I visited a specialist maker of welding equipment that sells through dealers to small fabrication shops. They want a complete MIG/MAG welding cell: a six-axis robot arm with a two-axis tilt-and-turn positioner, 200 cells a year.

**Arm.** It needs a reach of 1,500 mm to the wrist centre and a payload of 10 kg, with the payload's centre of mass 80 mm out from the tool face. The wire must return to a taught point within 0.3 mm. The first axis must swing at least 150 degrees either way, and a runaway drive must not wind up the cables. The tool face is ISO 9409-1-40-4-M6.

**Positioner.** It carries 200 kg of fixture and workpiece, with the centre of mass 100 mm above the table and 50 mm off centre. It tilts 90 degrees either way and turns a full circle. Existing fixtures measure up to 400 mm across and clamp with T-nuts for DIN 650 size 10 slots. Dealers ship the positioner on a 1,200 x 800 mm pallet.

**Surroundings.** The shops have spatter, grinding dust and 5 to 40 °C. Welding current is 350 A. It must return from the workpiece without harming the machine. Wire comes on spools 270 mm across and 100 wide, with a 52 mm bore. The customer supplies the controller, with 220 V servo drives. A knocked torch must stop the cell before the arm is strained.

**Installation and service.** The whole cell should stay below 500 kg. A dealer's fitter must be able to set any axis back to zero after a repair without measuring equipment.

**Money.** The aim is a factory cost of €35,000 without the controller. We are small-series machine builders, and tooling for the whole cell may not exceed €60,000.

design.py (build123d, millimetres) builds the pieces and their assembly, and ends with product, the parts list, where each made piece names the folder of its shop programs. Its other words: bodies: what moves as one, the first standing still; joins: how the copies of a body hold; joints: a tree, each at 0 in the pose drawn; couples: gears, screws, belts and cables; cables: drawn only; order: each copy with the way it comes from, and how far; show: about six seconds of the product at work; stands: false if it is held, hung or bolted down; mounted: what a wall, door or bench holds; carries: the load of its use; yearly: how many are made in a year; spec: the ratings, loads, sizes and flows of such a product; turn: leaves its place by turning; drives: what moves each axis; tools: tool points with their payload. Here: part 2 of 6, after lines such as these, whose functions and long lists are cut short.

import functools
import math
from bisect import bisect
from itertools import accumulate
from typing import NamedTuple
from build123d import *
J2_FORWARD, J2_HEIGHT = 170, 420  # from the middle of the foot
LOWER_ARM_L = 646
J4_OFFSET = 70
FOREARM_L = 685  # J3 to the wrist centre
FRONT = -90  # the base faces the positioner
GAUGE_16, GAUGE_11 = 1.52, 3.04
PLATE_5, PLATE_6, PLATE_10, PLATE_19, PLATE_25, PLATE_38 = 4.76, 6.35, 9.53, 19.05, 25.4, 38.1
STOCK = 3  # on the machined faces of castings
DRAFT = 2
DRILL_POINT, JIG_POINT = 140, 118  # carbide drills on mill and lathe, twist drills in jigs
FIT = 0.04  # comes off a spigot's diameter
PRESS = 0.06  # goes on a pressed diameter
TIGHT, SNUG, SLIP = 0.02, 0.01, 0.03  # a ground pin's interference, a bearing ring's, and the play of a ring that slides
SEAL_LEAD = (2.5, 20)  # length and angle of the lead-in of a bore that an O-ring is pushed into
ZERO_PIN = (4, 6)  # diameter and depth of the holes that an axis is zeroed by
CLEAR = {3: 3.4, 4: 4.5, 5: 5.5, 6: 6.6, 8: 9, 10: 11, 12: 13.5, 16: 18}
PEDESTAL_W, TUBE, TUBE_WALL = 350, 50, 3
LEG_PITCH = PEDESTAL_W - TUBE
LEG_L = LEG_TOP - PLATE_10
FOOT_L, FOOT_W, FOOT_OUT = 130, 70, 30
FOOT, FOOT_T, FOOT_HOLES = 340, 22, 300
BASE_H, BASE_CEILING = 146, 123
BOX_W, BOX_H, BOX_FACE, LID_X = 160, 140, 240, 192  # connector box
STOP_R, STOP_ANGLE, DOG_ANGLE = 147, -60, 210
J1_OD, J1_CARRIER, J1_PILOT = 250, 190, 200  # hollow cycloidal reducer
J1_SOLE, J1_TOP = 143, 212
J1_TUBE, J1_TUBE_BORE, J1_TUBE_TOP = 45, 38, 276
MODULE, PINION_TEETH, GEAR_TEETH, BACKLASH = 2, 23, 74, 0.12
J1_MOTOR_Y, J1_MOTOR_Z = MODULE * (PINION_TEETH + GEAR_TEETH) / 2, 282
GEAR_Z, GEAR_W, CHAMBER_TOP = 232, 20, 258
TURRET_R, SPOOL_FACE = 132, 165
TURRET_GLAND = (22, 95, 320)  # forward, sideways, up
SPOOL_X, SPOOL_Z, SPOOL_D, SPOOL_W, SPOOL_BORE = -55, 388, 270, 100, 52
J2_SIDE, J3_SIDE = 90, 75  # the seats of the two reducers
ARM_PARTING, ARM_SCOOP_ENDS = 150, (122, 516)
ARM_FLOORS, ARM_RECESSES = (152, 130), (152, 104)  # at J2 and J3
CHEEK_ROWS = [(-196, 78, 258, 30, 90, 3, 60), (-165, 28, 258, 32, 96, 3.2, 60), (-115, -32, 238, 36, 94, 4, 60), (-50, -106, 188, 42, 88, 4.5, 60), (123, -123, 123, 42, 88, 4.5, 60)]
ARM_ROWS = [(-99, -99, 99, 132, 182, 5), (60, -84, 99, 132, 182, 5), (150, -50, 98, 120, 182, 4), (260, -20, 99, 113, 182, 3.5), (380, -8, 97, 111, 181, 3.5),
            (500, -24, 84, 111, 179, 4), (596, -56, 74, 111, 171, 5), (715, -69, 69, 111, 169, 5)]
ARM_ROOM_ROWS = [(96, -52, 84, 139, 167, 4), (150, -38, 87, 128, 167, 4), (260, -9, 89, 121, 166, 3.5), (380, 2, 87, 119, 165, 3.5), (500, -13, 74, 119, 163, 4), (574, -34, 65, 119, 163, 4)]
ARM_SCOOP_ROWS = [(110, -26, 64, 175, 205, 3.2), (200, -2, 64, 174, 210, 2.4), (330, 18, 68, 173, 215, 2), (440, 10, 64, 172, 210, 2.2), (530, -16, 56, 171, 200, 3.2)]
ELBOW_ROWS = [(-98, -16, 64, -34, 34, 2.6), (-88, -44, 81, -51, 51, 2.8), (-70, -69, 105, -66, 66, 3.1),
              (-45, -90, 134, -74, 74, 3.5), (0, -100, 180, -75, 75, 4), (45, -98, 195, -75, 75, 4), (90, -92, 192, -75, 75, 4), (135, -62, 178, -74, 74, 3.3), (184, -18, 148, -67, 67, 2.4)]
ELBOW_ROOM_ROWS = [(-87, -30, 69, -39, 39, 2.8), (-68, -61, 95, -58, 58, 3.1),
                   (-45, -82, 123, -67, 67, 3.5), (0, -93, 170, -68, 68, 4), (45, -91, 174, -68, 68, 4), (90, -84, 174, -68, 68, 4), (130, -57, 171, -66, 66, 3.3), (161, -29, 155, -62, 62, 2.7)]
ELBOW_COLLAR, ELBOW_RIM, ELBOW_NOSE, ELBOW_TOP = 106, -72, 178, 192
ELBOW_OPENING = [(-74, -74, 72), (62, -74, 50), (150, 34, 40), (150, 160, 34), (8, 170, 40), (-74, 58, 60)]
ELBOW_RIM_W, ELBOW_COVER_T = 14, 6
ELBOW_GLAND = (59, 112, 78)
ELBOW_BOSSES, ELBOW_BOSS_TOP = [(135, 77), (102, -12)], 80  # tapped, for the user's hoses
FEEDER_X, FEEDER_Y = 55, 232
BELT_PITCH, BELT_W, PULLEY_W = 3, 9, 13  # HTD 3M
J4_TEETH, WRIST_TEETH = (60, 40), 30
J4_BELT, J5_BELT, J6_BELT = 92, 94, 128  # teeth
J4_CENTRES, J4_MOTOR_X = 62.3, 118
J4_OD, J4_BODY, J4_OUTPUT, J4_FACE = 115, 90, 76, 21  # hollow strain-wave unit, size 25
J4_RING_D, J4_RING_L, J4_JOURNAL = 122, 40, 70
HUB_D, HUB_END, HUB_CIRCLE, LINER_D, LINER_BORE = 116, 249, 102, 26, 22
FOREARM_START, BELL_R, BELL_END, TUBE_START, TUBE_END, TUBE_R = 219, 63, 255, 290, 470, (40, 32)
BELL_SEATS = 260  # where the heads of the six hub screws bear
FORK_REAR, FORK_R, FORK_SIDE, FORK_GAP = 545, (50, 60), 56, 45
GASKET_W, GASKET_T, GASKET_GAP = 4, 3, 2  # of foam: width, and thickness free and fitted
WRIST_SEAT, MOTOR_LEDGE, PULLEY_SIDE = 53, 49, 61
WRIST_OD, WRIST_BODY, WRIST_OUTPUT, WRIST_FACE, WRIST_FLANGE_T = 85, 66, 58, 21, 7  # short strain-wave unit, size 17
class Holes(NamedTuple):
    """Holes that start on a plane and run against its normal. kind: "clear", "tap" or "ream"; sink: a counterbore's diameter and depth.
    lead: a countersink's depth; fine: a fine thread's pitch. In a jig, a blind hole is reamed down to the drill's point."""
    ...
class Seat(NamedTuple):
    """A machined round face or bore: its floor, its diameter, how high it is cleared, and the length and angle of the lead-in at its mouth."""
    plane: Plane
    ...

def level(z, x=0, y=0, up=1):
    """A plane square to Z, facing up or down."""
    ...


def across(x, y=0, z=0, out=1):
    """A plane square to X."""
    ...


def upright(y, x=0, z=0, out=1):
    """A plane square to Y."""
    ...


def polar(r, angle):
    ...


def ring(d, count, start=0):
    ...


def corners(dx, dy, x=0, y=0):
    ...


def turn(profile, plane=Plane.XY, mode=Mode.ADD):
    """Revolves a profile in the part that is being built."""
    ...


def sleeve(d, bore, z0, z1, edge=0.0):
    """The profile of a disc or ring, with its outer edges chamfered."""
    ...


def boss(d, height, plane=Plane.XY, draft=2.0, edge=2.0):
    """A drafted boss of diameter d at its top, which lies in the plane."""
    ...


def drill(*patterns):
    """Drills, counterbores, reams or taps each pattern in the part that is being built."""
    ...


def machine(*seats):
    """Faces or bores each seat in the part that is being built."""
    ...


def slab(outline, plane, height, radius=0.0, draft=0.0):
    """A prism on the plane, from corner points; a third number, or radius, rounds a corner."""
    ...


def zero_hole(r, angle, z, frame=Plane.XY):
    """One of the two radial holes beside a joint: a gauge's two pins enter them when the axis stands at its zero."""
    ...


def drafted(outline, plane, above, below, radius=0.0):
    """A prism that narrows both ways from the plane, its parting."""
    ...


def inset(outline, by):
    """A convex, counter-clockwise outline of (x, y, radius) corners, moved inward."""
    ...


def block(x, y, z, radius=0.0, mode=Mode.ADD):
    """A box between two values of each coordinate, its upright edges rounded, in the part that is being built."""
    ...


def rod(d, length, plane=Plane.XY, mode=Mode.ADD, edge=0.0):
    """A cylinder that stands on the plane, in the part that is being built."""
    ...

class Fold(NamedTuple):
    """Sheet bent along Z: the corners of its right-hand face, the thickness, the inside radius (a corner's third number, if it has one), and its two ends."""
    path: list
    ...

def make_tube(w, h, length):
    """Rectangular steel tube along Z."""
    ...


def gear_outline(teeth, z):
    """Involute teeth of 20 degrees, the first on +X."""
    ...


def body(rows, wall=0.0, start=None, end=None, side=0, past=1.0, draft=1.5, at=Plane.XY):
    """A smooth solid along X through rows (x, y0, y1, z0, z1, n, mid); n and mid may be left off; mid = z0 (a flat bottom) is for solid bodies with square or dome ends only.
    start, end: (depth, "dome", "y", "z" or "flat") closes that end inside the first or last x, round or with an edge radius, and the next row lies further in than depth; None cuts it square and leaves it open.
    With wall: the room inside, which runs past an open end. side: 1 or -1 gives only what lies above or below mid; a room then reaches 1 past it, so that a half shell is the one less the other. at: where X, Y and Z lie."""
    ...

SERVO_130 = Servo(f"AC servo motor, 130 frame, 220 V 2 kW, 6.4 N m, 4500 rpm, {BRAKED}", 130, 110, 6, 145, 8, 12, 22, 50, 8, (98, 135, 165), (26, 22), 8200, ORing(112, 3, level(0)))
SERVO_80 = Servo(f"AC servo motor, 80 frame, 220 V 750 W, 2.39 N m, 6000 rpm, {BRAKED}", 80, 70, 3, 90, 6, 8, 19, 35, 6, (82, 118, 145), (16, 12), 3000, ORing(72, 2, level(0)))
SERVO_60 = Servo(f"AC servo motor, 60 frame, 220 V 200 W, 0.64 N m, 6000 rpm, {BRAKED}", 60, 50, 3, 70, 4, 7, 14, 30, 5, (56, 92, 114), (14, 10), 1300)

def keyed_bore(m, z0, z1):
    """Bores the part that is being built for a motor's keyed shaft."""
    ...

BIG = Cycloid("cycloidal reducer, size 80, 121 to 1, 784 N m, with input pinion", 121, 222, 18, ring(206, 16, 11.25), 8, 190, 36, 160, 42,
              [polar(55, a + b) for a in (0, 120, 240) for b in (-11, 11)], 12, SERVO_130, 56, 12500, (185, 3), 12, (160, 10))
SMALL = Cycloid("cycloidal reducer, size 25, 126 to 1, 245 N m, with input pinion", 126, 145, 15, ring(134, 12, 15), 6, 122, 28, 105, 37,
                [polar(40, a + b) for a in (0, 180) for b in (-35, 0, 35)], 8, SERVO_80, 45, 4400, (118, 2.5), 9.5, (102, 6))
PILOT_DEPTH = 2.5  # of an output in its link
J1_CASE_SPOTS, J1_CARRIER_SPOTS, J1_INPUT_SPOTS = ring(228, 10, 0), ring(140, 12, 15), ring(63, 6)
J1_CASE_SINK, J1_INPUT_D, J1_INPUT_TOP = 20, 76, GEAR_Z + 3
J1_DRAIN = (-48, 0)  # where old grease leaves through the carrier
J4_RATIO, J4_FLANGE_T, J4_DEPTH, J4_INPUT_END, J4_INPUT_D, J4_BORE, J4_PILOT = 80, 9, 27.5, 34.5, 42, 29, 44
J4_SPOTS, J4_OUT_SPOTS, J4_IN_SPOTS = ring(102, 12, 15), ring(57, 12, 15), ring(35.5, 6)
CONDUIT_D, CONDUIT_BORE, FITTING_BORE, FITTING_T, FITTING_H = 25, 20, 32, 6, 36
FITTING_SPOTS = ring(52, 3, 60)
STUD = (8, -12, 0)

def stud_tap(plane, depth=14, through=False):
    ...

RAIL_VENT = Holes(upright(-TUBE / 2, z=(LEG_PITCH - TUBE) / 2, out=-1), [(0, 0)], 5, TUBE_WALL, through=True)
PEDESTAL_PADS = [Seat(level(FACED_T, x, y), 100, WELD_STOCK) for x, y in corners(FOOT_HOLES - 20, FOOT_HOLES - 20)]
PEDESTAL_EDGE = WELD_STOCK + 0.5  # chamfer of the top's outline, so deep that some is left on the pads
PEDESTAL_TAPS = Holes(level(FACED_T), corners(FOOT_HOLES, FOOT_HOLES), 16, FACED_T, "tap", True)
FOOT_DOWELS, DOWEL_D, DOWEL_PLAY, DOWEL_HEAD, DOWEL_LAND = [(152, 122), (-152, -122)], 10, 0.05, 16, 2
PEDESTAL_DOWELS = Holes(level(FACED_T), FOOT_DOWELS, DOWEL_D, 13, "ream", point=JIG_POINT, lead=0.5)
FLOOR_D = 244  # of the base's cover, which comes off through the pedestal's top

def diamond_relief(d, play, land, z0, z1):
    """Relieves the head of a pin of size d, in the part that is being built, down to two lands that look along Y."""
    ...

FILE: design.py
def make_locating_pin(diamond=False):
    """Its head, with a tapered nose, stands on z = 0; a diamond's lands look along Y."""
    shank, head, low = (DOWEL_D + TIGHT) / 2, (DOWEL_D - DOWEL_PLAY) / 2, -PEDESTAL_DOWELS.depth
    with BuildPart() as pin:
        turn([(0, low), (shank - 0.5, low), (shank, low + 1.5), (shank, 0), (head, 0), (head, DOWEL_HEAD - 6), (head - 2, DOWEL_HEAD), (0, DOWEL_HEAD)])
        if diamond:
            diamond_relief(DOWEL_D, DOWEL_PLAY, DOWEL_LAND, 0.5, DOWEL_HEAD + 0.5)
    return pin.part


def make_pedestal_leg():
    return make_tube(TUBE, TUBE, LEG_L)


def make_pedestal_rail():
    with BuildPart() as rail:
        add(make_tube(TUBE, TUBE, LEG_PITCH - TUBE))
        drill(RAIL_VENT)
    return rail.part


def make_pedestal_top():
    with BuildPart() as top:
        with BuildSketch():
            RectangleRounded(PEDESTAL_W, PEDESTAL_W, 6)
            Circle(FLOOR_D / 2 + 2, mode=Mode.SUBTRACT)
        extrude(amount=PLATE_19)
        chamfer(top.faces().sort_by(Axis.Z)[-1].outer_wire().edges(), PEDESTAL_EDGE)
        machine(*PEDESTAL_PADS)
        drill(PEDESTAL_TAPS, PEDESTAL_DOWELS)
    return top.part


def make_pedestal_foot():
    with BuildPart() as foot:
        with BuildSketch():
            with Locations((FOOT_OUT, 0)):
                RectangleRounded(FOOT_L, FOOT_W, 12)
            with Locations((FOOT_OUT + FOOT_L / 2 - 25, 0)):
                Circle(7, mode=Mode.SUBTRACT)  # M12 floor anchor
        extrude(amount=PLATE_10)
    return foot.part


# ---------------------------------------------------------------- base

BASE_PARTING = 3
BASE_SOLES = [Seat(level(0, x, y, -1), 110, STOCK) for x, y in corners(FOOT_HOLES - 20, FOOT_HOLES - 20)]
BASE_TOP = Seat(level(BASE_H), 370, 10)
BASE_PILOT = Seat(level(J1_SOLE), J1_CARRIER, BASE_H - J1_SOLE, 0.5)
BASE_BORE = Seat(level(BASE_CEILING - 1), J1_TUBE, J1_SOLE - BASE_CEILING + 1, 0.5)
BASE_SPOTS = [Seat(level(20, x, y), 28, 6) for x, y in corners(FOOT_HOLES, FOOT_HOLES)]
BASE_BOLTS = Holes(level(20), corners(FOOT_HOLES, FOOT_HOLES), CLEAR[16], 20, through=True)
BASE_JACKS = Holes(level(FOOT_T), corners(260, FOOT_HOLES), 10, FOOT_T, "tap", True)
BASE_CARRIER = Holes(level(BASE_CEILING, up=-1), J1_CARRIER_SPOTS, CLEAR[8], J1_SOLE - BASE_CEILING, through=True, sink=(14.5, 3))
STOP_D, STOP_DEPTH = 25, 55
BASE_STOP = Seat(level(BASE_H - STOP_DEPTH, *polar(STOP_R, STOP_ANGLE)), STOP_D, STOP_DEPTH, 0.5)
BASE_DOWELS = Holes(level(0, up=-1), [(x, -y) for x, y in FOOT_DOWELS], DOWEL_D, FOOT_T, "ream", True, lead=1)
BASE_DRAIN = Holes(level(BASE_CEILING, up=-1), [J1_DRAIN], 10, J1_SOLE - BASE_CEILING, "tap", True)
BASE_CLAMP = stud_tap(level(18, 168), 18 - BASE_PARTING, True)
ZERO_ANGLE = 162  # of J1's zero holes on the turret
BASE_ZERO = zero_hole(121, FRONT + ZERO_ANGLE, 134)
BOX_FLOOR, EARTH_AT = 10, (180, -45)
BASE_EARTH = Holes(level(BASE_PARTING, *EARTH_AT, -1), [(0, 0)], 5, BOX_FLOOR - BASE_PARTING, "tap", True)
LID_SIZE, PANEL_SIZE, PANEL_Z = (90, BOX_W - 8), (BOX_W - 12, 126), 70
LID_OPENING, PANEL_OPENING = (66, 122), (116, 96)
LID_FACE = corners(LID_SIZE[0] + 24, BOX_W + 20, LID_X + 8)
LID_TAPS = Holes(level(BOX_H, LID_X), corners(LID_SIZE[0] - 24, LID_SIZE[1] - 20), 4, 11.5, "tap", True)
PANEL_TAPS = Holes(across(BOX_FACE, z=PANEL_Z), corners(PANEL_SIZE[0] - 16, PANEL_SIZE[1] - 16), 5, 10, "tap", True)
# A cover on a gasket closes the base from below, and the harness's loop lies on it
FLOOR_OPENING, FLOOR_RING_TOP = 216, 14
FLOOR_SEAT = Seat(level(5, up=-1), FLOOR_D + 2, 5)
FLOOR_TAPS = Holes(FLOOR_SEAT.plane, ring(231, 8, 22.5), 4, FLOOR_RING_TOP - FLOOR_SEAT.height, "tap", True)


def base_casting():
    """The raw casting, and its core."""
    with BuildPart() as raw:
        add(slab(corners(FOOT, FOOT), level(BASE_PARTING), FOOT_T - BASE_PARTING, 24, DRAFT))
        add([slab(corners(58, 58, x, y), level(BASE_PARTING), -BASE_PARTING - STOCK, 22, DRAFT) for x, y in corners(FOOT - 62, FOOT - 62)])
        turn([(0, FOOT_T - 1), (166, FOOT_T - 1), (139, 36, 30), (125, 92, 150), (119, BASE_H + STOCK), (0, BASE_H + STOCK)])
        add(slab(corners(BOX_FACE - 70, BOX_W + 8, BOX_FACE / 2 + 41), level(BASE_PARTING), BOX_H + STOCK - BASE_PARTING, 6, DRAFT))
        rib = Plane(Rot(0, 0, STOP_ANGLE) * Pos(STOP_R - 12, 0, FOOT_T - 1))
        add(slab(corners(88, 64), rib, BASE_H + STOCK - FOOT_T + 1, 31, DRAFT))
        block((BOX_FACE, BOX_FACE + 20), (-100, 100), (0, BASE_H + 10), mode=Mode.SUBTRACT)
    with BuildPart() as core:
        turn([(0, -25), (FLOOR_OPENING / 2, -25), (FLOOR_OPENING / 2, FLOOR_RING_TOP), (137, FLOOR_RING_TOP, 3), (130, 34, 30), (117, 92, 140), (113, BASE_CEILING, 8), (0, BASE_CEILING)])
        rod(J1_TUBE - 8, 60, level(BASE_CEILING - 5))
        for x, floor, roof in ((80, FLOOR_RING_TOP, BASE_CEILING - 5), (140, BOX_FLOOR, BOX_H - 11)):
            add(slab(corners(BOX_W - 16, roof - floor, 0, (roof + floor) / 2), across(x), BOX_FACE - 10 - x, 6))
        add(slab(corners(*LID_OPENING), level(BOX_H - 20, LID_X), 48, 8))
        add(slab(corners(*PANEL_OPENING), across(BOX_FACE - 15, z=PANEL_Z), 20, 8))
        add(boss(20, 10, BASE_CLAMP.plane, 10), mode=Mode.SUBTRACT)
        block((BOX_FACE, BOX_FACE + 25), (-95, 95), (-10, BASE_H + 10))
    return raw.part, [core.part]


def cast(casting):
    """Adds a raw casting, less its cores, to the part that is being built."""
    raw, cores = casting
    add(raw)
    for core in cores:
        add(core, mode=Mode.SUBTRACT)


def make_base():
    with BuildPart() as base:
        cast(base_casting())
        add(slab(LID_FACE, level(BOX_H), 10, 10), mode=Mode.SUBTRACT)
        machine(*BASE_SOLES, BASE_TOP, BASE_PILOT, BASE_BORE, BASE_STOP, *BASE_SPOTS, FLOOR_SEAT)
        drill(BASE_BOLTS, BASE_JACKS, BASE_DOWELS, BASE_CARRIER, BASE_DRAIN, BASE_CLAMP, BASE_ZERO, BASE_EARTH, LID_TAPS, PANEL_TAPS, FLOOR_TAPS)
    return base.part


def make_floor_sheet(t, opening=0):
    return make_turned(sleeve(FLOOR_D, opening, 0, t), Holes(level(t), FLOOR_TAPS.spots, CLEAR[FLOOR_TAPS.d], t, through=True))


def make_base_cover():
    return make_floor_sheet(GAUGE_11)


def make_base_gasket():
    return make_floor_sheet(GASKET_T, FLOOR_OPENING)


# The J1 stop meets its dog 2.5 degrees past each end of the range, 55 above the base. The peak torque, 12 kN there, bends its plain shank with 440 MPa.
# A crash at full speed and reach brings 385 J: the pin yields at 35 kN and bends through 11 mm, while socket and dog stay whole. A bent pin is renewed
STOP_NECK, STOP_H, STOP_BUFFER_Z, STOP_BUFFER_D = 20, 62, 40, 40
STOP_FILLET = 0.8  # the pin is quenched and tempered, so its neck's root is rounded
STOP_PIN = [(0, -STOP_DEPTH), (STOP_D / 2 - 1, -STOP_DEPTH), ((STOP_D + TIGHT) / 2, 2 - STOP_DEPTH), ((STOP_D + TIGHT) / 2, STOP_BUFFER_Z), (STOP_NECK / 2, STOP_BUFFER_Z, STOP_FILLET),
            (STOP_NECK / 2, STOP_H - 1), (STOP_NECK / 2 - 1, STOP_H), (0, STOP_H)]


def make_stop_pin():
    return make_turned(STOP_PIN)


CABLE_TUBE = [(J1_TUBE_BORE / 2, BASE_CEILING + 2), (J1_TUBE_BORE / 2 + 1, BASE_CEILING + 1), (J1_TUBE / 2 - 0.5, BASE_CEILING + 1), ((J1_TUBE + PRESS) / 2, BASE_CEILING + 3), ((J1_TUBE + PRESS) / 2, J1_SOLE), (24.5, J1_SOLE), (24.5, J1_SOLE + 6),
              (J1_TUBE / 2, J1_SOLE + 6), (J1_TUBE / 2, J1_TUBE_TOP - 4), (J1_TUBE / 2 - 1.5, J1_TUBE_TOP), (J1_TUBE_BORE / 2 + 1, J1_TUBE_TOP), (J1_TUBE_BORE / 2, J1_TUBE_TOP - 1)]


def make_turned(profile, *patterns):
    with BuildPart() as part:
        turn(profile)
        drill(*patterns)
    return part.part


def make_cable_tube():
    return make_turned(CABLE_TUBE)


# Connector box
CONNECTOR_HOLES = Holes(level(GAUGE_11), corners(103, 32), CLEAR[4], GAUGE_11, through=True)  # heavy-duty connector, size 16B
CONNECTOR_CUTOUT, CONNECTOR_ROWS = (86, 35), (26, -26)
PANEL_HOLES = CONNECTOR_HOLES._replace(spots=[(x, row + y) for row in CONNECTOR_ROWS for x, y in CONNECTOR_HOLES.spots])
# Its four modules: where each stands, its pins' diameter and pitch, and the pins in each of its columns. They carry 16, 40, 10 and 10 A
CONNECTOR_MODULES = [(-27, 2.5, 6.5, (4, 4)), (-9, 4, 7.5, (4,)), (9, 1.6, 4.5, (6, 5, 6)), (27, 1.6, 4.5, (6, 5, 6))]
CELL_D, CELL_L, CELL_Y = 18.5, 50.5, -24
BOARD_SIZE, BOARD_Y, BOARD_T, BOARD_LIFT = (56, 36), 36, 1.6, 6
BOARD_SPOTS = corners(BOARD_SIZE[0] - 9, BOARD_SIZE[1] - 9)
BOARD_PLUGS = [(12, 11), (-12, 11), (0, -10)]  # two cells, and the encoders
BOARD_TAPS = Holes(level(0, y=BOARD_Y, up=-1), BOARD_SPOTS, 3, PLATE_5, "tap", True)
CELL_TAPS = Holes(level(0, y=CELL_Y, up=-1), [(0, -27), (0, 27)], 4, PLATE_5, "tap", True)
CELL_FLOOR, CELL_PITCH = 2, 20


def make_cover_plate(size, t, screws, *patterns, cutouts=()):
    with BuildPart() as plate:
        with BuildSketch():
            RectangleRounded(*size, 6)
            for row in cutouts:
                with Locations((0, row)):
                    RectangleRounded(*CONNECTOR_CUTOUT, 2, mode=Mode.SUBTRACT)
        extrude(amount=t)
        drill(Holes(level(t), screws.spots, CLEAR[screws.d], t, through=True), *patterns)
    return plate.part


def make_connector_panel():
    return make_cover_plate(PANEL_SIZE, GAUGE_11, PANEL_TAPS, PANEL_HOLES, cutouts=CONNECTOR_ROWS)


def make_battery_lid():
    return make_cover_plate(LID_SIZE, PLATE_5, LID_TAPS, BOARD_TAPS, CELL_TAPS)


def make_box_gasket(size, opening, screws):
    with BuildPart() as gasket:
        with BuildSketch():
            RectangleRounded(*size, 6)
            RectangleRounded(*opening, 8, mode=Mode.SUBTRACT)
            with Locations(screws.spots):
                Circle(CLEAR[screws.d] / 2, mode=Mode.SUBTRACT)
        extrude(amount=GASKET_T)
    return gasket.part


def make_panel_gasket():
    return make_box_gasket(PANEL_SIZE, PANEL_OPENING, PANEL_TAPS)


def make_lid_gasket():
    return make_box_gasket(LID_SIZE, LID_OPENING, LID_TAPS)


def make_cell_holder():
    with BuildPart() as holder:
        block((-7, 7), (-32, 32), (0, CELL_FLOOR), 4)
        block((-CELL_L / 2 - 3, CELL_L / 2 + 3), (-CELL_PITCH - 1, CELL_PITCH + 1), (0, 15), 2)
        for side in (1, -1):
            rod(CELL_D, CELL_L, across(-CELL_L / 2, side * CELL_PITCH / 2, CELL_FLOOR + CELL_D / 2), Mode.SUBTRACT)
        drill(Holes(level(CELL_FLOOR), CELL_TAPS.spots, CLEAR[4], CELL_FLOOR, through=True))
    return holder.part


def make_battery_board():
    with BuildPart() as board:
        with BuildSketch():
            Rectangle(*BOARD_SIZE)
            with Locations(BOARD_SPOTS):
                Circle(1.6, mode=Mode.SUBTRACT)
        extrude(amount=BOARD_T)
    return board.part


def make_connector():
    with BuildPart() as connector:
        block((-58.5, 58.5), (-22.5, 22.5), (0, 4), 5)
        block((-46.5, 46.5), (-21.5, 21.5), (4, 29), 5)
        block((-41, 41), (-16.5, 16.5), (-22, 0), 2)
        block((-42, 42), (-17, 17), (18, 30), 2, Mode.SUBTRACT)
        for x, d, pitch, columns in CONNECTOR_MODULES:
            for k, count in enumerate(columns):
                with Locations((x + pitch * (k - (len(columns) - 1) / 2), 0, 18)):
                    with GridLocations(1, pitch, 1, count):
                        Cylinder(d / 2, 14)
        for side in (1, -1):  # the two latches
            for y in (21.5, -23.5):
                add(slab([(side * 26, 10, 4), (side * 36, 10, 3), (side * 52, 38, 2), (side * 26, 36, 4)], Plane.XZ.offset(-y), -2))
            block(sorted((side * 47.5, side * 50)), (-22, 22), (34, 37))
        drill(Holes(level(4), CONNECTOR_HOLES.spots, CLEAR[4], 4, through=True))
    return connector.part


# ---------------------------------------------------------------- turret: +Y is the side of the spool


def side_plane(side, x=J2_FORWARD, z=J2_HEIGHT, out=1):
    """A plane square to J2 on the turret; out = 1 faces the lower arm."""
    return upright(-side, x, z, -out)


J2_MOTOR_SIDE, J2_FLOOR = J2_SIDE - BIG.motor_at, J2_SIDE - BIG.depth - 2
TURRET_SOLE = Seat(level(J1_TOP, up=-1), 360, 8)
TURRET_PILOT = Seat(level(J1_TOP + 3.5, up=-1), J1_PILOT, 3.5, 0.5)
TURRET_SEAL = Seat(level(CHAMBER_TOP + 8, up=-1), 62, 8, 0.5)
TURRET_THROAT = Seat(level(J1_TUBE_TOP, up=-1), J1_TUBE + 5, 12)
TURRET_CASE_TAPS = Holes(level(J1_TOP, up=-1), J1_CASE_SPOTS, 8, 13, "tap")
EAR_W, EAR_T = 40, 24
TURRET_DOG_TAP = Holes(level(J1_TOP, *polar(STOP_R, DOG_ANGLE), -1), [(0, 0)], 16, EAR_T, "tap", True)
TURRET_CLAMP_SEATS = [Seat(level(264, *polar(90, a)), 22, 8) for a in (5, 175)]  # for the clamps of the J2 and J1 leads
TURRET_CLAMPS = [stud_tap(seat.plane) for seat in TURRET_CLAMP_SEATS]
TURRET_ZEROS = [zero_hole(TURRET_R, ZERO_ANGLE, 222), zero_hole(CHEEK_ROWS[-1][2], 0, CHEEK_ROWS[-1][6], side_plane(0))]  # J1 and J2
J1_MOTOR_FACE = Seat(level(J1_MOTOR_Z, 0, J1_MOTOR_Y), 204, 8)
J1_MOTOR_PILOT = Seat(level(J1_MOTOR_Z - 8, 0, J1_MOTOR_Y), SERVO_130.pilot, 8, 0.5)
J1_PINION_POCKET = Seat(level(220, 0, J1_MOTOR_Y), 54, J1_MOTOR_Z - 228)
J1_MOTOR_TAPS = Holes(level(J1_MOTOR_Z, 0, J1_MOTOR_Y), SERVO_130.spots, 8, 16, "tap")
J1_PORTS = Holes(level(273), [(-60, 0), (60, 0)], 10, 273 - CHAMBER_TOP, "tap", True)  # grease fill and vent
J2_FACE = Seat(side_plane(J2_SIDE), 238, 10)
J2_BORE = Seat(side_plane(J2_FLOOR + 0.5), BIG.body, J2_SIDE - J2_FLOOR - 0.5, *SEAL_LEAD)
J2_PILOT = Seat(side_plane(J2_MOTOR_SIDE - 4), SERVO_130.pilot, 24)
J2_RING_TAPS = Holes(side_plane(J2_SIDE), BIG.spots, 8, 15, "tap")
J2_MOTOR_FACE = Seat(side_plane(J2_MOTOR_SIDE, out=-1), 196, 6)
J2_MOTOR_TAPS = BIG.motor_taps(J2_MOTOR_FACE.plane)
J2_PORTS = BIG.ports(J2_MOTOR_FACE.plane)
GLAND_PLANE = side_plane(TURRET_GLAND[1], TURRET_GLAND[0], TURRET_GLAND[2]).rotated((0, 20, 0))
TURRET_GLAND_FACE = Seat(GLAND_PLANE, 76, 8)
TURRET_GLAND_BORE = Seat(GLAND_PLANE.offset(-22), FITTING_BORE, 22, 0.5)
TURRET_GLAND_TAPS = Holes(GLAND_PLANE, FITTING_SPOTS, 4, 9, "tap")
SPOOL_PAD = Seat(upright(SPOOL_FACE, 0, 252), 170, 8)
SPOOL_TAPS = Holes(SPOOL_PAD.plane, [(-34, 0), (34, 0)], 10, 16, "tap")


def cheek_pocket():  # behind the gland
    return slab([(-44, 280), (156, 280), (160, 300), (100, 334), (56, 362), (6, 352)], Plane.XZ.offset(22), 53, 12, 3)


@functools.cache
def turret_casting():
    hub = side_plane(0)
    with BuildPart() as raw:
        turn([(0, J1_TOP - STOCK), (TURRET_R, J1_TOP - STOCK), (TURRET_R, 240, 12), (96, 269, 30), (0, 275)])
        add(body(CHEEK_ROWS, end=(CHEEK_ROWS[-1][2], "z"), at=Plane(hub.origin, (0, 0, 1), hub.z_dir)))
        add(boss(230, 34, side_plane(J2_SIDE + STOCK)))
        add(boss(66, 36, side_plane(TURRET_GLAND[1] + STOCK, TURRET_GLAND[0], TURRET_GLAND[2])))
        add(slab(corners(138, 138), side_plane(52), J2_MOTOR_SIDE - STOCK - 52, 14, DRAFT))
        add(slab(corners(146, 68, 0, -J1_MOTOR_Z + 26.5), upright(29), SPOOL_FACE + STOCK - 29, 8, DRAFT))
        add(slab(corners(84, EAR_W, STOP_R - 22), Plane(Rot(0, 0, DOG_ANGLE) * Pos(0, 0, J1_TOP - STOCK)), EAR_T + STOCK, EAR_W / 2 - 0.5))
    with BuildPart() as sole:  # the gear chamber, on a slab that also forms the sole and the stop's ear
        turn([(0, 180), (170, 180), (170, J1_TOP - STOCK), (81, J1_TOP - STOCK), (81, CHAMBER_TOP, 4), (0, CHAMBER_TOP)])
        rod(J1_TUBE - 5, 40, level(CHAMBER_TOP - 5))
    with BuildPart() as bore:
        turn([(0, 20), (51, 20), (51, J2_FLOOR), (BIG.body / 2 - STOCK, J2_FLOOR, 2), (BIG.body / 2 - STOCK, J2_SIDE + 30), (0, J2_SIDE + 30)], hub)
    with BuildPart() as back:  # what the cheek and the ear overhang
        block((-175, 325), (-60, 31), (J1_TOP - STOCK, 570))
        block((-175, -95), (-110, -59), (J1_TOP - STOCK, 250))
        add([raw.part, sole.part, bore.part], mode=Mode.SUBTRACT)
        add(cheek_pocket())
    return raw.part, [sole.part, back.part, bore.part]


def make_turret():
    with BuildPart() as turret:
        raw, (sole, _, bore) = turret_casting()
        cast((raw, [sole, bore, cheek_pocket()]))
        machine(TURRET_SOLE, TURRET_PILOT, TURRET_SEAL, TURRET_THROAT, J1_MOTOR_FACE, J1_MOTOR_PILOT, J1_PINION_POCKET, J2_FACE, J2_BORE, J2_PILOT, J2_MOTOR_FACE,
                TURRET_GLAND_FACE, TURRET_GLAND_BORE, SPOOL_PAD, *TURRET_CLAMP_SEATS)
        drill(TURRET_CASE_TAPS, TURRET_DOG_TAP, J1_MOTOR_TAPS, J1_PORTS, J2_RING_TAPS, J2_MOTOR_TAPS, J2_PORTS, TURRET_GLAND_TAPS, SPOOL_TAPS, *TURRET_CLAMPS, *TURRET_ZEROS)
    return turret.part


# J1 spur stage, the pinion in its motor's coordinates
PINION_Z = (SERVO_130.pilot_h + 1, 27, SERVO_130.shaft_l + 1)
PINION_BLANK = [(SERVO_130.shaft / 2, PINION_Z[0]), (17.5, PINION_Z[0]), (18, PINION_Z[0] + 0.5), (18, PINION_Z[1]), *sleeve(MODULE * (PINION_TEETH + 2), SERVO_130.shaft, *PINION_Z[1:], 0.5)[1:]]
GEAR_TOP, GEAR_WEB = GEAR_Z + GEAR_W, GEAR_Z + GEAR_W - 5.5
GEAR_BLANK = [(J1_INPUT_D / 2 + 0.5, GEAR_Z), *sleeve(MODULE * (GEAR_TEETH + 2), 80, GEAR_Z, GEAR_TOP, 0.5)[1:], (40, GEAR_WEB), (25, GEAR_WEB), (25, J1_INPUT_TOP), (J1_INPUT_D / 2, J1_INPUT_TOP), (J1_INPUT_D / 2, GEAR_Z + 0.5)]
GEAR_HOLES = Holes(level(GEAR_WEB), J1_INPUT_SPOTS, CLEAR[5], GEAR_WEB - J1_INPUT_TOP, through=True)

GRINDING = 0.15  # stock in a hardened gear's bore


def cut_teeth(teeth, z0, z1):
    blank = Face(Wire.make_circle(MODULE * teeth, level(z0)), [gear_outline(teeth, z0).outer_wire()])
    extrude(blank, z1 - z0, dir=(0, 0, 1), mode=Mode.SUBTRACT)


def make_j1_pinion():
    with BuildPart() as pinion:
        turn(PINION_BLANK)
        cut_teeth(PINION_TEETH, *PINION_Z[1:])
        keyed_bore(SERVO_130, PINION_Z[0], PINION_Z[2])
    return pinion.part


def make_centre_gear():
    with BuildPart() as gear:
        turn(GEAR_BLANK)
        cut_teeth(GEAR_TEETH, GEAR_Z, GEAR_TOP)
        drill(GEAR_HOLES)
    return gear.part


# Spool holder; +Z points away from the turret, +Y down
SPOOL_AT = (SPOOL_X, SPOOL_PAD.plane.origin.Z - SPOOL_Z)
SPINDLE_SHOULDER, FELT_T, FELT_GAP = 11, 6, 4.5  # the felt brakes spools that are 1 mm over or under width
SPINDLE_L = SPINDLE_SHOULDER + SPOOL_W + FELT_GAP
SPINDLE = [(0, 0), (31, 0), (32, 1), (32, SPINDLE_SHOULDER), (25.8, SPINDLE_SHOULDER), (25.8, SPINDLE_L - 1), (24.8, SPINDLE_L), (0, SPINDLE_L)]
SPINDLE_ROOT = Holes(level(0, up=-1), ring(36, 3, 60), 8, 16, "tap")
SPINDLE_TIP = Holes(level(SPINDLE_L), [(0, 0)], 10, 20, "tap")
SPOOL_COLLAR = sleeve(76, CLEAR[10], 0, 8, 1)
# The guide holds the wire's conduit in line with the coil, and insulates the live wire from the bracket
GUIDE_LEAN, GUIDE_RUN, GUIDE_D, GUIDE_WIRE = 40, (116, 112), 30, SPINDLE_SHOULDER + SPOOL_W / 2  # run: from the spool's axis to the wire, and along the wire
GUIDE_PLACE = Pos(*SPOOL_AT, PLATE_10) * Rot(0, 0, -GUIDE_LEAN) * Pos(-GUIDE_RUN[0], -GUIDE_RUN[1], 0)
WIRE_GUIDE = sleeve(GUIDE_D, 0, 0, GUIDE_WIRE + 12, 1)
GUIDE_ROOT = Holes(level(0, up=-1), ring(16, 2, 90), 6, 18, "tap")
GUIDE_FLAT, GUIDE_SEAT = upright(2 - GUIDE_D / 2, z=GUIDE_WIRE, out=-1), corners(GUIDE_D + 4, 24, 0, 3)
GUIDE_TAP, GUIDE_EYE = stud_tap(GUIDE_FLAT), Holes(GUIDE_FLAT, [(0, 0)], 3, GUIDE_D - 2, through=True)
SPOOL_CLAMP = stud_tap(level(0, SPOOL_X - 115, SPOOL_AT[1] - 8, -1), PLATE_10, True)  # for the welding bundle
SPOOL_BRACKET_HOLES = [SPOOL_CLAMP, *(Holes(plane, h.spots, CLEAR[h.d], PLATE_10, through=True) for plane, h in (
    (level(PLATE_10), SPOOL_TAPS), (level(PLATE_10, *SPOOL_AT), SPINDLE_ROOT), (Plane(GUIDE_PLACE), GUIDE_ROOT)))]


def make_spool_bracket():
    (x, y), (u, v, _) = SPOOL_AT, GUIDE_PLACE.position
    with BuildPart() as bracket:
        add(slab([(52, 20, 8), (-56, 20, 8), (x - 30, y + 34, 30), (u - 20, v + 20, 16), (u - 20, v - 20, 16), (x + 30, y - 36, 34), (52, -22, 20)], Plane.XY, PLATE_10))
        drill(*SPOOL_BRACKET_HOLES)
    return bracket.part


def make_wire_guide():
    with BuildPart() as guide:
        turn(WIRE_GUIDE)
        add(slab(GUIDE_SEAT, GUIDE_FLAT, 3), mode=Mode.SUBTRACT)
        drill(GUIDE_ROOT, GUIDE_TAP, GUIDE_EYE)
    return guide.part


def make_spool_spindle():
    return make_turned(SPINDLE, SPINDLE_ROOT, SPINDLE_TIP)


def make_spool_collar():
    return make_turned(SPOOL_COLLAR)


def make_wire_spool():
    r, hub = SPOOL_D / 2, SPOOL_BORE / 2
    with BuildPart() as spool:
        turn([(hub, 0), (r, 0), (r, 5), (r - 22, 5), (r - 22, SPOOL_W - 5), (r, SPOOL_W - 5), (r, SPOOL_W), (hub, SPOOL_W)])
        for z in (0, SPOOL_W - 3):
            with BuildSketch(level(z)):
                with PolarLocations(85, 8):
                    Trapezoid(62, 72, 72, rotation=90, mode=Mode.ADD)
            extrude(amount=3, mode=Mode.SUBTRACT)
    return spool.part


# ---------------------------------------------------------------- lower arm: X from J2 to J3, +Y its back, Z sideways

J2_OUT, J3_OUT = J2_SIDE + BIG.face, J3_SIDE + SMALL.face
J3_OUT_SPOTS = [(v, u) for u, v in SMALL.out_spots]
ARM_PADS = [Seat(level(J2_OUT - PILOT_DEPTH, up=-1), 192, 6), Seat(level(J3_OUT - PILOT_DEPTH, LOWER_ARM_L, up=-1), 134, 6)]
ARM_PILOTS = [Seat(level(J2_OUT, up=-1), BIG.output, PILOT_DEPTH, 0.5), Seat(level(J3_OUT, LOWER_ARM_L, up=-1), SMALL.output, PILOT_DEPTH, 0.5)]
ARM_SEATS = [Seat(level(z, x), d - 8, 6) for z, x, d in zip(ARM_FLOORS, (0, LOWER_ARM_L), ARM_RECESSES)]

ARM_J2_HOLES = Holes(level(ARM_FLOORS[0]), BIG.out_spots, CLEAR[12], ARM_FLOORS[0] - J2_OUT, through=True)
ARM_J3_HOLES = Holes(level(ARM_FLOORS[1], LOWER_ARM_L), J3_OUT_SPOTS, CLEAR[8], ARM_FLOORS[1] - J3_OUT, through=True)
ARM_PORTS = [Holes(h.plane, [(0, 0)], 10, h.depth, "tap", True) for h in (ARM_J2_HOLES, ARM_J3_HOLES)]
# The ports' holes hold the casting for milling; a countersink then takes away what stood under each screw's head
ARM_PORT_SINKS = [Holes(seat.plane, [(0, 0)], 18, 0.2, point=JIG_POINT) for seat in (*ARM_PILOTS, *ARM_SEATS)]
# A forked bracket on a flat of the arm's tip holds the conduit's eye over J3
CLIP_ANGLE, CLIP_R, CLIP_W, CLIP_ENDS, CLIP_Z = 20, 66, 32, (130, 282), 255
CLIP_FLAT = Plane(Pos(LOWER_ARM_L, 0, 0) * Rot(0, 0, CLIP_ANGLE) * across(CLIP_R).location)
CLIP_TAPS = Holes(CLIP_FLAT, [(0, 141), (0, 156)], 6, CLIP_R - ARM_RECESSES[1] / 2 + 2, "tap", True)
CLIP_HOLES = Holes(level(PLATE_6), CLIP_TAPS.spots, CLEAR[6], PLATE_6, through=True)
ARM_ZEROS = [zero_hole(ARM_ROWS[0][2], -90, ARM_PARTING), zero_hole(ARM_ROWS[-1][2], 0, ARM_PARTING, level(0, LOWER_ARM_L))]  # J2 and J3
# The arm is a closed box. Two round prints in its inner wall carry the core, and cup plugs close their holes
ARM_PRINTS, PRINT_SIDE, PLUG_D, PLUG_H = [(230, 36), (420, 41)], 110, 45, 7
ARM_PLUG_FACES = [Seat(level(PRINT_SIDE, x, y, -1), 66, STOCK) for x, y in ARM_PRINTS]
ARM_PLUG_BORES = [Seat(level(PRINT_SIDE + 16, x, y, -1), PLUG_D, 16, 0.5) for x, y in ARM_PRINTS]
# The conduit's ways from the recesses into the arm, each with a split rubber bush that grips it
TUNNEL_D, TUNNEL_L, BUSH_L = 32, 80, 16
ARM_TUNNELS = [across(36, 36, 156), across(636, 18, 148, -1)]
ARM_BUSHES = [tunnel.offset(43).location for tunnel in ARM_TUNNELS]


def lower_arm_casting():
    rear, front = ARM_SCOOP_ENDS
    with BuildPart() as scoop:
        add(body(ARM_SCOOP_ROWS))
        add(slab([(rear + 5, 165), (front - 5, 165), (front + 5, 190), (rear - 5, 190)], Plane.XZ.offset(-100), 200), mode=Mode.INTERSECT)
    with BuildPart() as raw:
        add(body([(*r, ARM_PARTING) for r in ARM_ROWS], start=(ARM_ROWS[0][2], "z"), end=(ARM_ROWS[-1][2], "z")))
        add(boss(176, 16, level(J2_OUT - PILOT_DEPTH - STOCK, up=-1), 12))
        add(boss(118, 24, level(J3_OUT - PILOT_DEPTH - STOCK, LOWER_ARM_L, up=-1), 8))
        add([boss(56, 13, face.plane.offset(STOCK), 12) for face in ARM_PLUG_FACES])
        add(scoop.part, mode=Mode.SUBTRACT)
    with BuildPart() as core:
        add(body([(*r, ARM_PARTING) for r in ARM_ROOM_ROWS], start=(8, "flat"), end=(8, "flat")))
        add([boss(PLUG_D - 2 * STOCK - 2, 40, face.plane.offset(20)) for face in ARM_PLUG_FACES])
        for z, x, d in zip(ARM_FLOORS, (0, LOWER_ARM_L), ARM_RECESSES):
            turn([(0, z + 2), (d / 2 - 1, z + 2, 3), (d / 2 + 1, 200), (0, 200)], level(0, x))
        for tunnel in ARM_TUNNELS:
            rod(TUNNEL_D, TUNNEL_L, tunnel)
    return raw.part, [core.part]


def make_lower_arm():
    with BuildPart() as arm:
        cast(lower_arm_casting())
        machine(*ARM_PADS, *ARM_PILOTS, *ARM_SEATS, *ARM_PLUG_FACES, *ARM_PLUG_BORES)
        add(slab(corners(60, 60, 0, CLIP_ENDS[0] + 30), CLIP_FLAT, 10), mode=Mode.SUBTRACT)
        drill(ARM_J2_HOLES, ARM_J3_HOLES, *ARM_PORTS, *ARM_PORT_SINKS, CLIP_TAPS, *ARM_ZEROS)
    return arm.part


def make_clip_bracket():
    low, high = CLIP_ENDS
    with BuildPart() as bracket:
        with BuildSketch():
            with Locations((0, (low + high) / 2)):
                RectangleRounded(CLIP_W, high - low, 4)
            with Locations((0, high)):
                SlotCenterToCenter(2 * (high - CLIP_Z), CLEAR[STUD[0]], 90, mode=Mode.SUBTRACT)
        extrude(amount=PLATE_6)
        drill(CLIP_HOLES)
    return bracket.part


def make_core_plug():
    r = (PLUG_D + 0.2) / 2  # a cup plug's oversize
    return make_turned([(0, -PLUG_H), (r, -PLUG_H, 2.5), (r, 0), (r - 1.4, 0), (r - 1.4, 1.4 - PLUG_H, 1.1), (0, 1.4 - PLUG_H)])


# ---------------------------------------------------------------- elbow: J3 on Z, X along the forearm, Y up

J3_MOTOR_SIDE, J3_FLOOR = J3_SIDE - SMALL.motor_at, J3_SIDE - SMALL.depth - 2
ELBOW_COLLAR_FACE = Seat(level(ELBOW_COLLAR), 176, 8)
ELBOW_POCKET = Seat(level(J3_SIDE), SMALL.od + 4, ELBOW_COLLAR - J3_SIDE, 0.5)
ELBOW_BORE = Seat(level(J3_FLOOR + 0.5), SMALL.body, J3_SIDE - J3_FLOOR - 0.5, *SEAL_LEAD)
ELBOW_PILOT = Seat(level(J3_MOTOR_SIDE - 4), SERVO_80.pilot, 19)
ELBOW_RING_TAPS = Holes(level(J3_SIDE), SMALL.spots, 6, 12, "tap")
J3_MOTOR_FACE = Seat(level(J3_MOTOR_SIDE, up=-1), 120, 5)
J3_MOTOR_TAPS, J3_PORTS = SMALL.motor_taps(J3_MOTOR_FACE.plane), SMALL.ports(level(J3_FLOOR), 0)
J4_BRACKET_PAD = Seat(level(J3_MOTOR_SIDE, 97, 89, -1), 64, 5)
J4_BRACKET_TAPS = Holes(J4_BRACKET_PAD.plane, [(-15, 0), (10, 0)], 5, 11, "tap")
# The wrist's leads are plugged on a plate, and clamped on J4's axis before they enter its liner
WRIST_CLAMP_TAP = stud_tap(level(J3_MOTOR_SIDE, 97, J4_OFFSET - 2, -1))
PLUG_RIB, PLUG_RIB_SIZE = level(10, 108, 37, -1), (12, 30)
PLUG_RIB_TAPS = Holes(PLUG_RIB, [(0, -8), (0, 8)], 4, 10, "tap")
ELBOW_GLAND_PLANE = Plane(Pos(*ELBOW_GLAND) * Rot(0, 0, 195))
ELBOW_GLAND_FACE = Seat(ELBOW_GLAND_PLANE, 74, 6)
ELBOW_GLAND_BORE = Seat(ELBOW_GLAND_PLANE.offset(-22), FITTING_BORE, 22, 0.5)
ELBOW_GLAND_TAPS = Holes(ELBOW_GLAND_PLANE, FITTING_SPOTS, 4, 19, "tap", True)
ELBOW_COVER_SPOTS = [(-47, -47), (30, -67), (122, 11), (143, 110), (70, 158.5), (-24, 114), (-67, 20)]
ELBOW_COVER_TAPS = Holes(level(ELBOW_RIM, up=-1), [(x, -y) for x, y in ELBOW_COVER_SPOTS], 4, 9.5, "tap")
ELBOW_RIM_FACE = inset(ELBOW_OPENING, -12)
NOSE = across(ELBOW_NOSE, J4_OFFSET)
ELBOW_NOSE_FACE = Seat(across(ELBOW_NOSE, J4_OFFSET - 6), 200, 8)
ELBOW_NOSE_BORE = Seat(NOSE.offset(-J4_DEPTH - 1), J4_BODY, J4_DEPTH + 1, 0.5)
ELBOW_NOSE_TAPS = Holes(NOSE, J4_SPOTS, 4, 10, "tap")
ELBOW_PAD = corners(140, 16, FEEDER_X, ELBOW_TOP + 8)
ELBOW_PAD_TAPS = Holes(upright(ELBOW_TOP, FEEDER_X), corners(50, 40), 6, 11, "tap")
ELBOW_BOSS_TAPS = Holes(level(ELBOW_BOSS_TOP), ELBOW_BOSSES, 6, 8, "tap")
ELBOW_BACK = -97
ELBOW_CLAMP = stud_tap(across(ELBOW_BACK, 8, out=-1), 11, True)  # for the welding bundle
ELBOW_LEAD = stud_tap(Plane(Pos(ELBOW_BACK, 44, 0) * Rot(0, DRAFT, 0) * across(0, z=20, out=-1).location), 11, True)  # for the gland of the sensor's lead
ELBOW_ZEROS = [zero_hole(85, 90, 94), Holes(NOSE, [(J4_RING_D / 2 + 9, 0)], *ZERO_PIN, "ream", point=JIG_POINT)]  # J3, and J4 in the nose's face


def elbow_casting():
    lean = ELBOW_BACK + 80 * math.tan(math.radians(DRAFT))
    with BuildPart() as raw:
        add(body([(*r, 0) for r in ELBOW_ROWS]))
        add(slab([(ELBOW_BACK, 0), (lean, 80), (-110, 80), (-110, -80), (lean, -80)], Plane.XZ.offset(50), -150), mode=Mode.SUBTRACT)
        turn([(0, 20), (90, 20), (87, 76, 40), (83, ELBOW_COLLAR + STOCK), (0, ELBOW_COLLAR + STOCK)])
        add(boss(66, 30, ELBOW_GLAND_PLANE.offset(STOCK)))
        add([boss(22, 12, place, 12) for place in map(Plane, ELBOW_BOSS_TAPS.places)])
        add(slab(inset(ELBOW_OPENING, -2), level(-18), ELBOW_RIM - STOCK + 18, draft=DRAFT))
        add(drafted(corners(84, 24, FEEDER_X, ELBOW_TOP - 7.5), Plane.XY, 34, 34, 5))
        block((ELBOW_NOSE + STOCK, 220), (-50, 200), (-90, 90), mode=Mode.SUBTRACT)
    with BuildPart() as room:
        add(body([(*r, 0) for r in ELBOW_ROOM_ROWS], end=(6, "flat")))
        add(slab(ELBOW_OPENING, level(ELBOW_RIM + 13), -30), mode=Mode.SUBTRACT)
        turn([(0, J3_MOTOR_SIDE - STOCK), (57, J3_MOTOR_SIDE - STOCK, 2), (58, 31), (69, 32, 6), (78, 72), (0, 72)], mode=Mode.SUBTRACT)  # its corner feeds the motor's wall
        add(slab(corners(44, 22), J4_BRACKET_PAD.plane.offset(STOCK), -46, 8, -DRAFT), mode=Mode.SUBTRACT)
        add(slab(corners(18, 28, 0, -5), WRIST_CLAMP_TAP.plane.offset(STOCK), -46, 8, -DRAFT), mode=Mode.SUBTRACT)  # the clamp's boss runs into that pad
        add(slab(corners(*PLUG_RIB_SIZE), PLUG_RIB.offset(STOCK), -66, 5, -DRAFT), mode=Mode.SUBTRACT)
        add(boss(62, 20, Plane(Pos(*ELBOW_GLAND[:2], 60) * Rot(180, 0, 0))), mode=Mode.SUBTRACT)
        add(slab(inset(ELBOW_OPENING, ELBOW_RIM_W), level(-40), -60))
        turn([(0, 10), (32, 10), (32, J3_FLOOR), (58, J3_FLOOR), (58, J3_SIDE + STOCK), (71, J3_SIDE + STOCK), (71, 135), (0, 135)])
        turn([(0, -35), (J4_BODY / 2 - STOCK, -35), (J4_BODY / 2 - STOCK, STOCK), (102, STOCK), (102, 25), (0, 25)], NOSE)
    return raw.part, [room.part]


def make_elbow():
    with BuildPart() as elbow:
        cast(elbow_casting())
        add(slab(ELBOW_RIM_FACE, level(ELBOW_RIM), -10), mode=Mode.SUBTRACT)
        add(slab(ELBOW_PAD, level(-50), 100), mode=Mode.SUBTRACT)
        add(slab(corners(*(size + 4 for size in PLUG_RIB_SIZE)), PLUG_RIB, STOCK + 1), mode=Mode.SUBTRACT)
        machine(ELBOW_COLLAR_FACE, ELBOW_POCKET, ELBOW_BORE, ELBOW_PILOT, J3_MOTOR_FACE, J4_BRACKET_PAD, ELBOW_GLAND_FACE, ELBOW_GLAND_BORE, ELBOW_NOSE_FACE, ELBOW_NOSE_BORE)
        drill(ELBOW_RING_TAPS, J3_MOTOR_TAPS, J3_PORTS, J4_BRACKET_TAPS, ELBOW_GLAND_TAPS, ELBOW_COVER_TAPS, ELBOW_NOSE_TAPS, ELBOW_PAD_TAPS,
              ELBOW_BOSS_TAPS, ELBOW_CLAMP, ELBOW_LEAD, WRIST_CLAMP_TAP, PLUG_RIB_TAPS, *ELBOW_ZEROS)
    return elbow.part


ELBOW_COVER_HOLES = ELBOW_COVER_TAPS._replace(plane=ELBOW_COVER_TAPS.plane.offset(ELBOW_COVER_T), d=CLEAR[4], depth=ELBOW_COVER_T + GASKET_GAP, kind="clear", through=True)
COVER_FOOT = 7  # under each screw of a cover; it sets the gasket's squeeze
COVER_GATE = level(ELBOW_RIM + GASKET_GAP, 76, -10)  # the pad that the sprue is cut from


def elbow_cover_casting():  # domed over the J3 and J4 motors
    rim = level(ELBOW_RIM, up=-1)
    with BuildPart() as raw:
        add(slab(ELBOW_OPENING, level(ELBOW_RIM), -ELBOW_COVER_T, draft=4))
        turn([(0, 1), (60, 1), (57, 51, 12), (0, 51)], rim)
        add(body([(0, 22, 140, -96, -74, 4, -74), (70, 24, 146, -96, -74, 4, -74), (130, 42, 144, -94, -74, 4, -74)], start=(26, "dome"), end=(26, "dome"), side=-1))
        add([boss(COVER_FOOT, GASKET_GAP + 1, level(ELBOW_RIM + GASKET_GAP, x, y), 3, 0.3) for x, y in ELBOW_COVER_SPOTS] + [boss(24, GASKET_GAP + 1, COVER_GATE, 3, 0.3)])
    with BuildPart() as room:
        turn([(0, -20), (56, -20), (56, 0), (53.5, 46.5, 9), (0, 46.5)], rim)
        add(body([(5, 27, 135, -91, -60, 4, -73), (70, 29, 141, -91, -60, 4, -73), (125, 47, 139, -89, -60, 4, -73)], start=(22, "dome"), end=(22, "dome")))
    return raw.part, [room.part]


def make_elbow_cover():
    with BuildPart() as cover:
        cast(elbow_cover_casting())
        drill(ELBOW_COVER_HOLES)
    return cover.part


def make_elbow_gasket():
    with BuildPart() as gasket:
        add(slab(ELBOW_OPENING, Plane.XY, GASKET_T))
        add(slab(inset(ELBOW_OPENING, ELBOW_RIM_W), Plane.XY, GASKET_T), mode=Mode.SUBTRACT)
        drill(Holes(level(GASKET_T), ELBOW_COVER_SPOTS, COVER_FOOT + 0.8, GASKET_T, through=True))
    return gasket.part


# The four leads of the wrist motors are plugged behind the elbow's cover, so that the forearm comes off with them
PLUG_THREAD, PLUG_L = (16, -8, 0, 1.5), 38
PLUG_TAPS = Holes(level(PLATE_5), [(-42, 19), (-20, 19), (-42, -3), (-20, -3)], PLUG_THREAD[0], PLATE_5, "tap", True, fine=PLUG_THREAD[3])  # power of J5 and J6, then their encoders
PLUG_PLATE_HOLES = Holes(level(PLATE_5), PLUG_RIB_TAPS.spots, CLEAR[4], PLATE_5, through=True)


def make_plug_plate():
    with BuildPart() as plate:
        add(slab([(-54, -15, 10), (7, -15, 4), (7, 15, 4), (-9, 31, 8), (-54, 31, 12)], Plane.XY, PLATE_5))
        drill(PLUG_TAPS, PLUG_PLATE_HOLES)
    return plate.part


def make_wrist_plug():
    """A panel socket with its plug in it; the socket's shoulder lies on z = 0."""
    d, low, *_ = PLUG_THREAD
    with BuildPart() as plug:
        with BuildSketch():
            RegularPolygon(9, 6, major_radius=False)
        extrude(amount=4)
        turn([(0, low), (d / 2, low), (d / 2, 18), (7, 20), (7, PLUG_L - 6), (5, PLUG_L), (0, PLUG_L)])
        for z in (low, PLUG_L - 4):
            rod(6.5, 4, level(z), Mode.SUBTRACT)
    return plug.part


# J4 motor bracket, bent along Z; X is the elbow's, Y the elbow's side, -Z the elbow's up from the motor's axis
J4_MOTOR_SIDE = -5
J4_MOTOR_Y = J4_OFFSET + math.sqrt(J4_CENTRES ** 2 - J4_MOTOR_SIDE ** 2)
J4_BRACKET = Fold([(J4_MOTOR_X + GAUGE_11, J4_MOTOR_SIDE - 31), (J4_MOTOR_X + GAUGE_11, J3_MOTOR_SIDE), (74, J3_MOTOR_SIDE)], GAUGE_11, 3, (-31, 54))
J4_MOTOR_HOLES = Holes(across(J4_MOTOR_X + GAUGE_11, J4_MOTOR_SIDE), SERVO_60.spots, CLEAR[4], GAUGE_11, through=True)
SLOT_PLAY = 4  # to tension a belt


def make_j4_bracket():
    with BuildPart() as bracket:
        add(J4_BRACKET.solid())
        block((J4_MOTOR_X - 4, 130), (-50, 40), (31, 60), mode=Mode.SUBTRACT)
        rod(SERVO_60.pilot + 0.2, 10, J4_MOTOR_HOLES.plane.offset(-5), Mode.SUBTRACT)
        with BuildSketch(upright(J3_MOTOR_SIDE + 1, J4_BRACKET_PAD.plane.origin.X, J4_MOTOR_Y - J4_BRACKET_PAD.plane.origin.Y)):
            with Locations(J4_BRACKET_TAPS.spots):
                SlotCenterToCenter(SLOT_PLAY, CLEAR[5], 90)
        extrude(amount=-5, mode=Mode.SUBTRACT)
        drill(J4_MOTOR_HOLES)
    return bracket.part


# J4 pieces: Z along the forearm from the elbow's nose
RING_R, HUB_Z = J4_RING_D / 2, (J4_FACE, J4_RING_L + 3, HUB_END - ELBOW_NOSE)
J4_SEAL_W, J4_SEAL_Z, J4_SHOULDER_D = 10, J4_RING_L - 12, 86
J4_RING = [(J4_OD / 2 + 0.3, 0.5), (RING_R, 0.5), (RING_R, J4_RING_L - 1), (RING_R - 1, J4_RING_L), (J4_BODY / 2 + 0.5, J4_RING_L), (J4_BODY / 2, J4_RING_L - 1.5), (J4_BODY / 2, J4_SEAL_Z),
           (J4_SHOULDER_D / 2, J4_SEAL_Z), (J4_SHOULDER_D / 2, J4_FACE + 3), (J4_BODY / 2, J4_FACE + 3), (J4_BODY / 2, J4_FLANGE_T + 0.5), (J4_BODY / 2 + 0.5, J4_FLANGE_T), (J4_OD / 2 + 0.3, J4_FLANGE_T)]
J4_RING_HOLES = Holes(level(J4_RING_L), J4_SPOTS, CLEAR[4], J4_RING_L - J4_FLANGE_T, through=True, sink=(7.5, 18))
HUB_FLOOR = HUB_Z[0] + 24
J4_HUB = [(LINER_D / 2, J4_FACE - 2.5), (J4_PILOT / 2 - 0.5, J4_FACE - 2.5), ((J4_PILOT - FIT) / 2, J4_FACE - 2), ((J4_PILOT - FIT) / 2, J4_FACE), (J4_JOURNAL / 2 - 1, J4_FACE), (J4_JOURNAL / 2, J4_FACE + 3),
          (J4_JOURNAL / 2, HUB_Z[1]), *sleeve(HUB_D - 2 * FIT, 67, *HUB_Z[1:], 1)[1:], (33.5, HUB_FLOOR), (LINER_D / 2 + 0.5, HUB_FLOOR), (LINER_D / 2, HUB_FLOOR - 0.5)]
J4_HUB_HOLES = Holes(level(HUB_FLOOR), J4_OUT_SPOTS, CLEAR[4], HUB_FLOOR - J4_FACE, through=True)
# Six screws of 8 kN draw the forearm onto the hub's end: the joint opens at 900 N m and slips at 330, against 170 and 137 in use
HUB_SPOTS, HUB_DOWEL_AT = ring(HUB_CIRCLE, 6, 30), [(-HUB_CIRCLE / 2, 0)]
J4_HUB_TAPS, J4_HUB_DOWEL = Holes(level(HUB_Z[2]), HUB_SPOTS, 6, 16, "tap"), Holes(level(HUB_Z[2]), HUB_DOWEL_AT, 6, 10, "ream", point=JIG_POINT)
LINER_END, LINER_TOP, LINER_FLANGE = -58, HUB_FLOOR + 3, 44  # it stands 9 past the pulley's screws, and both its mouths are flared
J4_LINER = [(LINER_BORE / 2, LINER_END + 4), (LINER_BORE / 2 + 0.3, LINER_END + 1.5), (LINER_BORE / 2 + 0.9, LINER_END), (LINER_D / 2 - 0.6, LINER_END), (LINER_D / 2 - 0.4, LINER_END + 0.5),
            (LINER_D / 2 - 0.4, J4_FACE), (LINER_D / 2 - 0.08, J4_FACE + 2), (LINER_D / 2 - 0.08, HUB_FLOOR), (LINER_FLANGE / 2, HUB_FLOOR), (LINER_FLANGE / 2, LINER_TOP),
            (LINER_BORE / 2 + 1.5, LINER_TOP), (LINER_BORE / 2 + 0.4, LINER_TOP - 1.5), (LINER_BORE / 2, LINER_TOP - 4)]
LINER_TAPS = Holes(level(HUB_FLOOR), ring(35, 3), 3, 6, "tap")
LINER_HOLES = Holes(level(LINER_TOP), LINER_TAPS.spots, CLEAR[3], LINER_TOP - HUB_FLOOR, through=True)


def make_j4_ring():
    return make_turned(J4_RING, J4_RING_HOLES)


def make_j4_hub():
    return make_turned(J4_HUB, J4_HUB_HOLES, LINER_TAPS, J4_HUB_TAPS, J4_HUB_DOWEL)


def make_j4_liner():
    return make_turned(J4_LINER, LINER_HOLES)


# ---------------------------------------------------------------- forearm: J4 on X, from above J3; J5 along Z

J5_CENTRES, J6_CENTRES = ((belt - WRIST_TEETH) * BELT_PITCH / 2 for belt in (J5_BELT, J6_BELT))
MOTOR_X = {1: FOREARM_L - J5_CENTRES, -1: FOREARM_L - J6_CENTRES}  # by the side that the shaft points to
PLATE_SIZE, PLATE_SCREWS = (44, 74), [(0, -30.5), (0, 30.5)]
FOREARM_END = Seat(across(FOREARM_START, out=-1), 140, 6)
FOREARM_BORE = Seat(across(HUB_END, out=-1), HUB_D, HUB_END - FOREARM_START, 0.5)
FOREARM_HOLES = Holes(FOREARM_BORE.plane, HUB_SPOTS, CLEAR[6], BELL_SEATS - HUB_END, through=True)
FOREARM_DOWEL = Holes(FOREARM_BORE.plane, HUB_DOWEL_AT, 6, 7, "ream")
# Round each screw's head: the outline, and the floor's distance from the middle plane
BELL_POCKETS = [(corners(46, 20, BELL_SEATS + 23), HUB_CIRCLE / 2 - 5.5), *((corners(46, 34, BELL_SEATS + 23, side * 51), HUB_CIRCLE / 4 - 5.5) for side in (1, -1))]
FOREARM_ZEROS = [zero_hole(BELL_R, 0, HUB_END + 4.5, across(0)), zero_hole(FORK_R[1] + 0.5, 80, (FORK_GAP + FORK_SIDE) / 2, level(0, FOREARM_L))]  # J4 and J5
FORK_FACE = corners(290, 150, 615)
J5_RECESS = Seat(level(WRIST_SEAT, FOREARM_L), WRIST_OD + 1, FORK_SIDE - WRIST_SEAT)
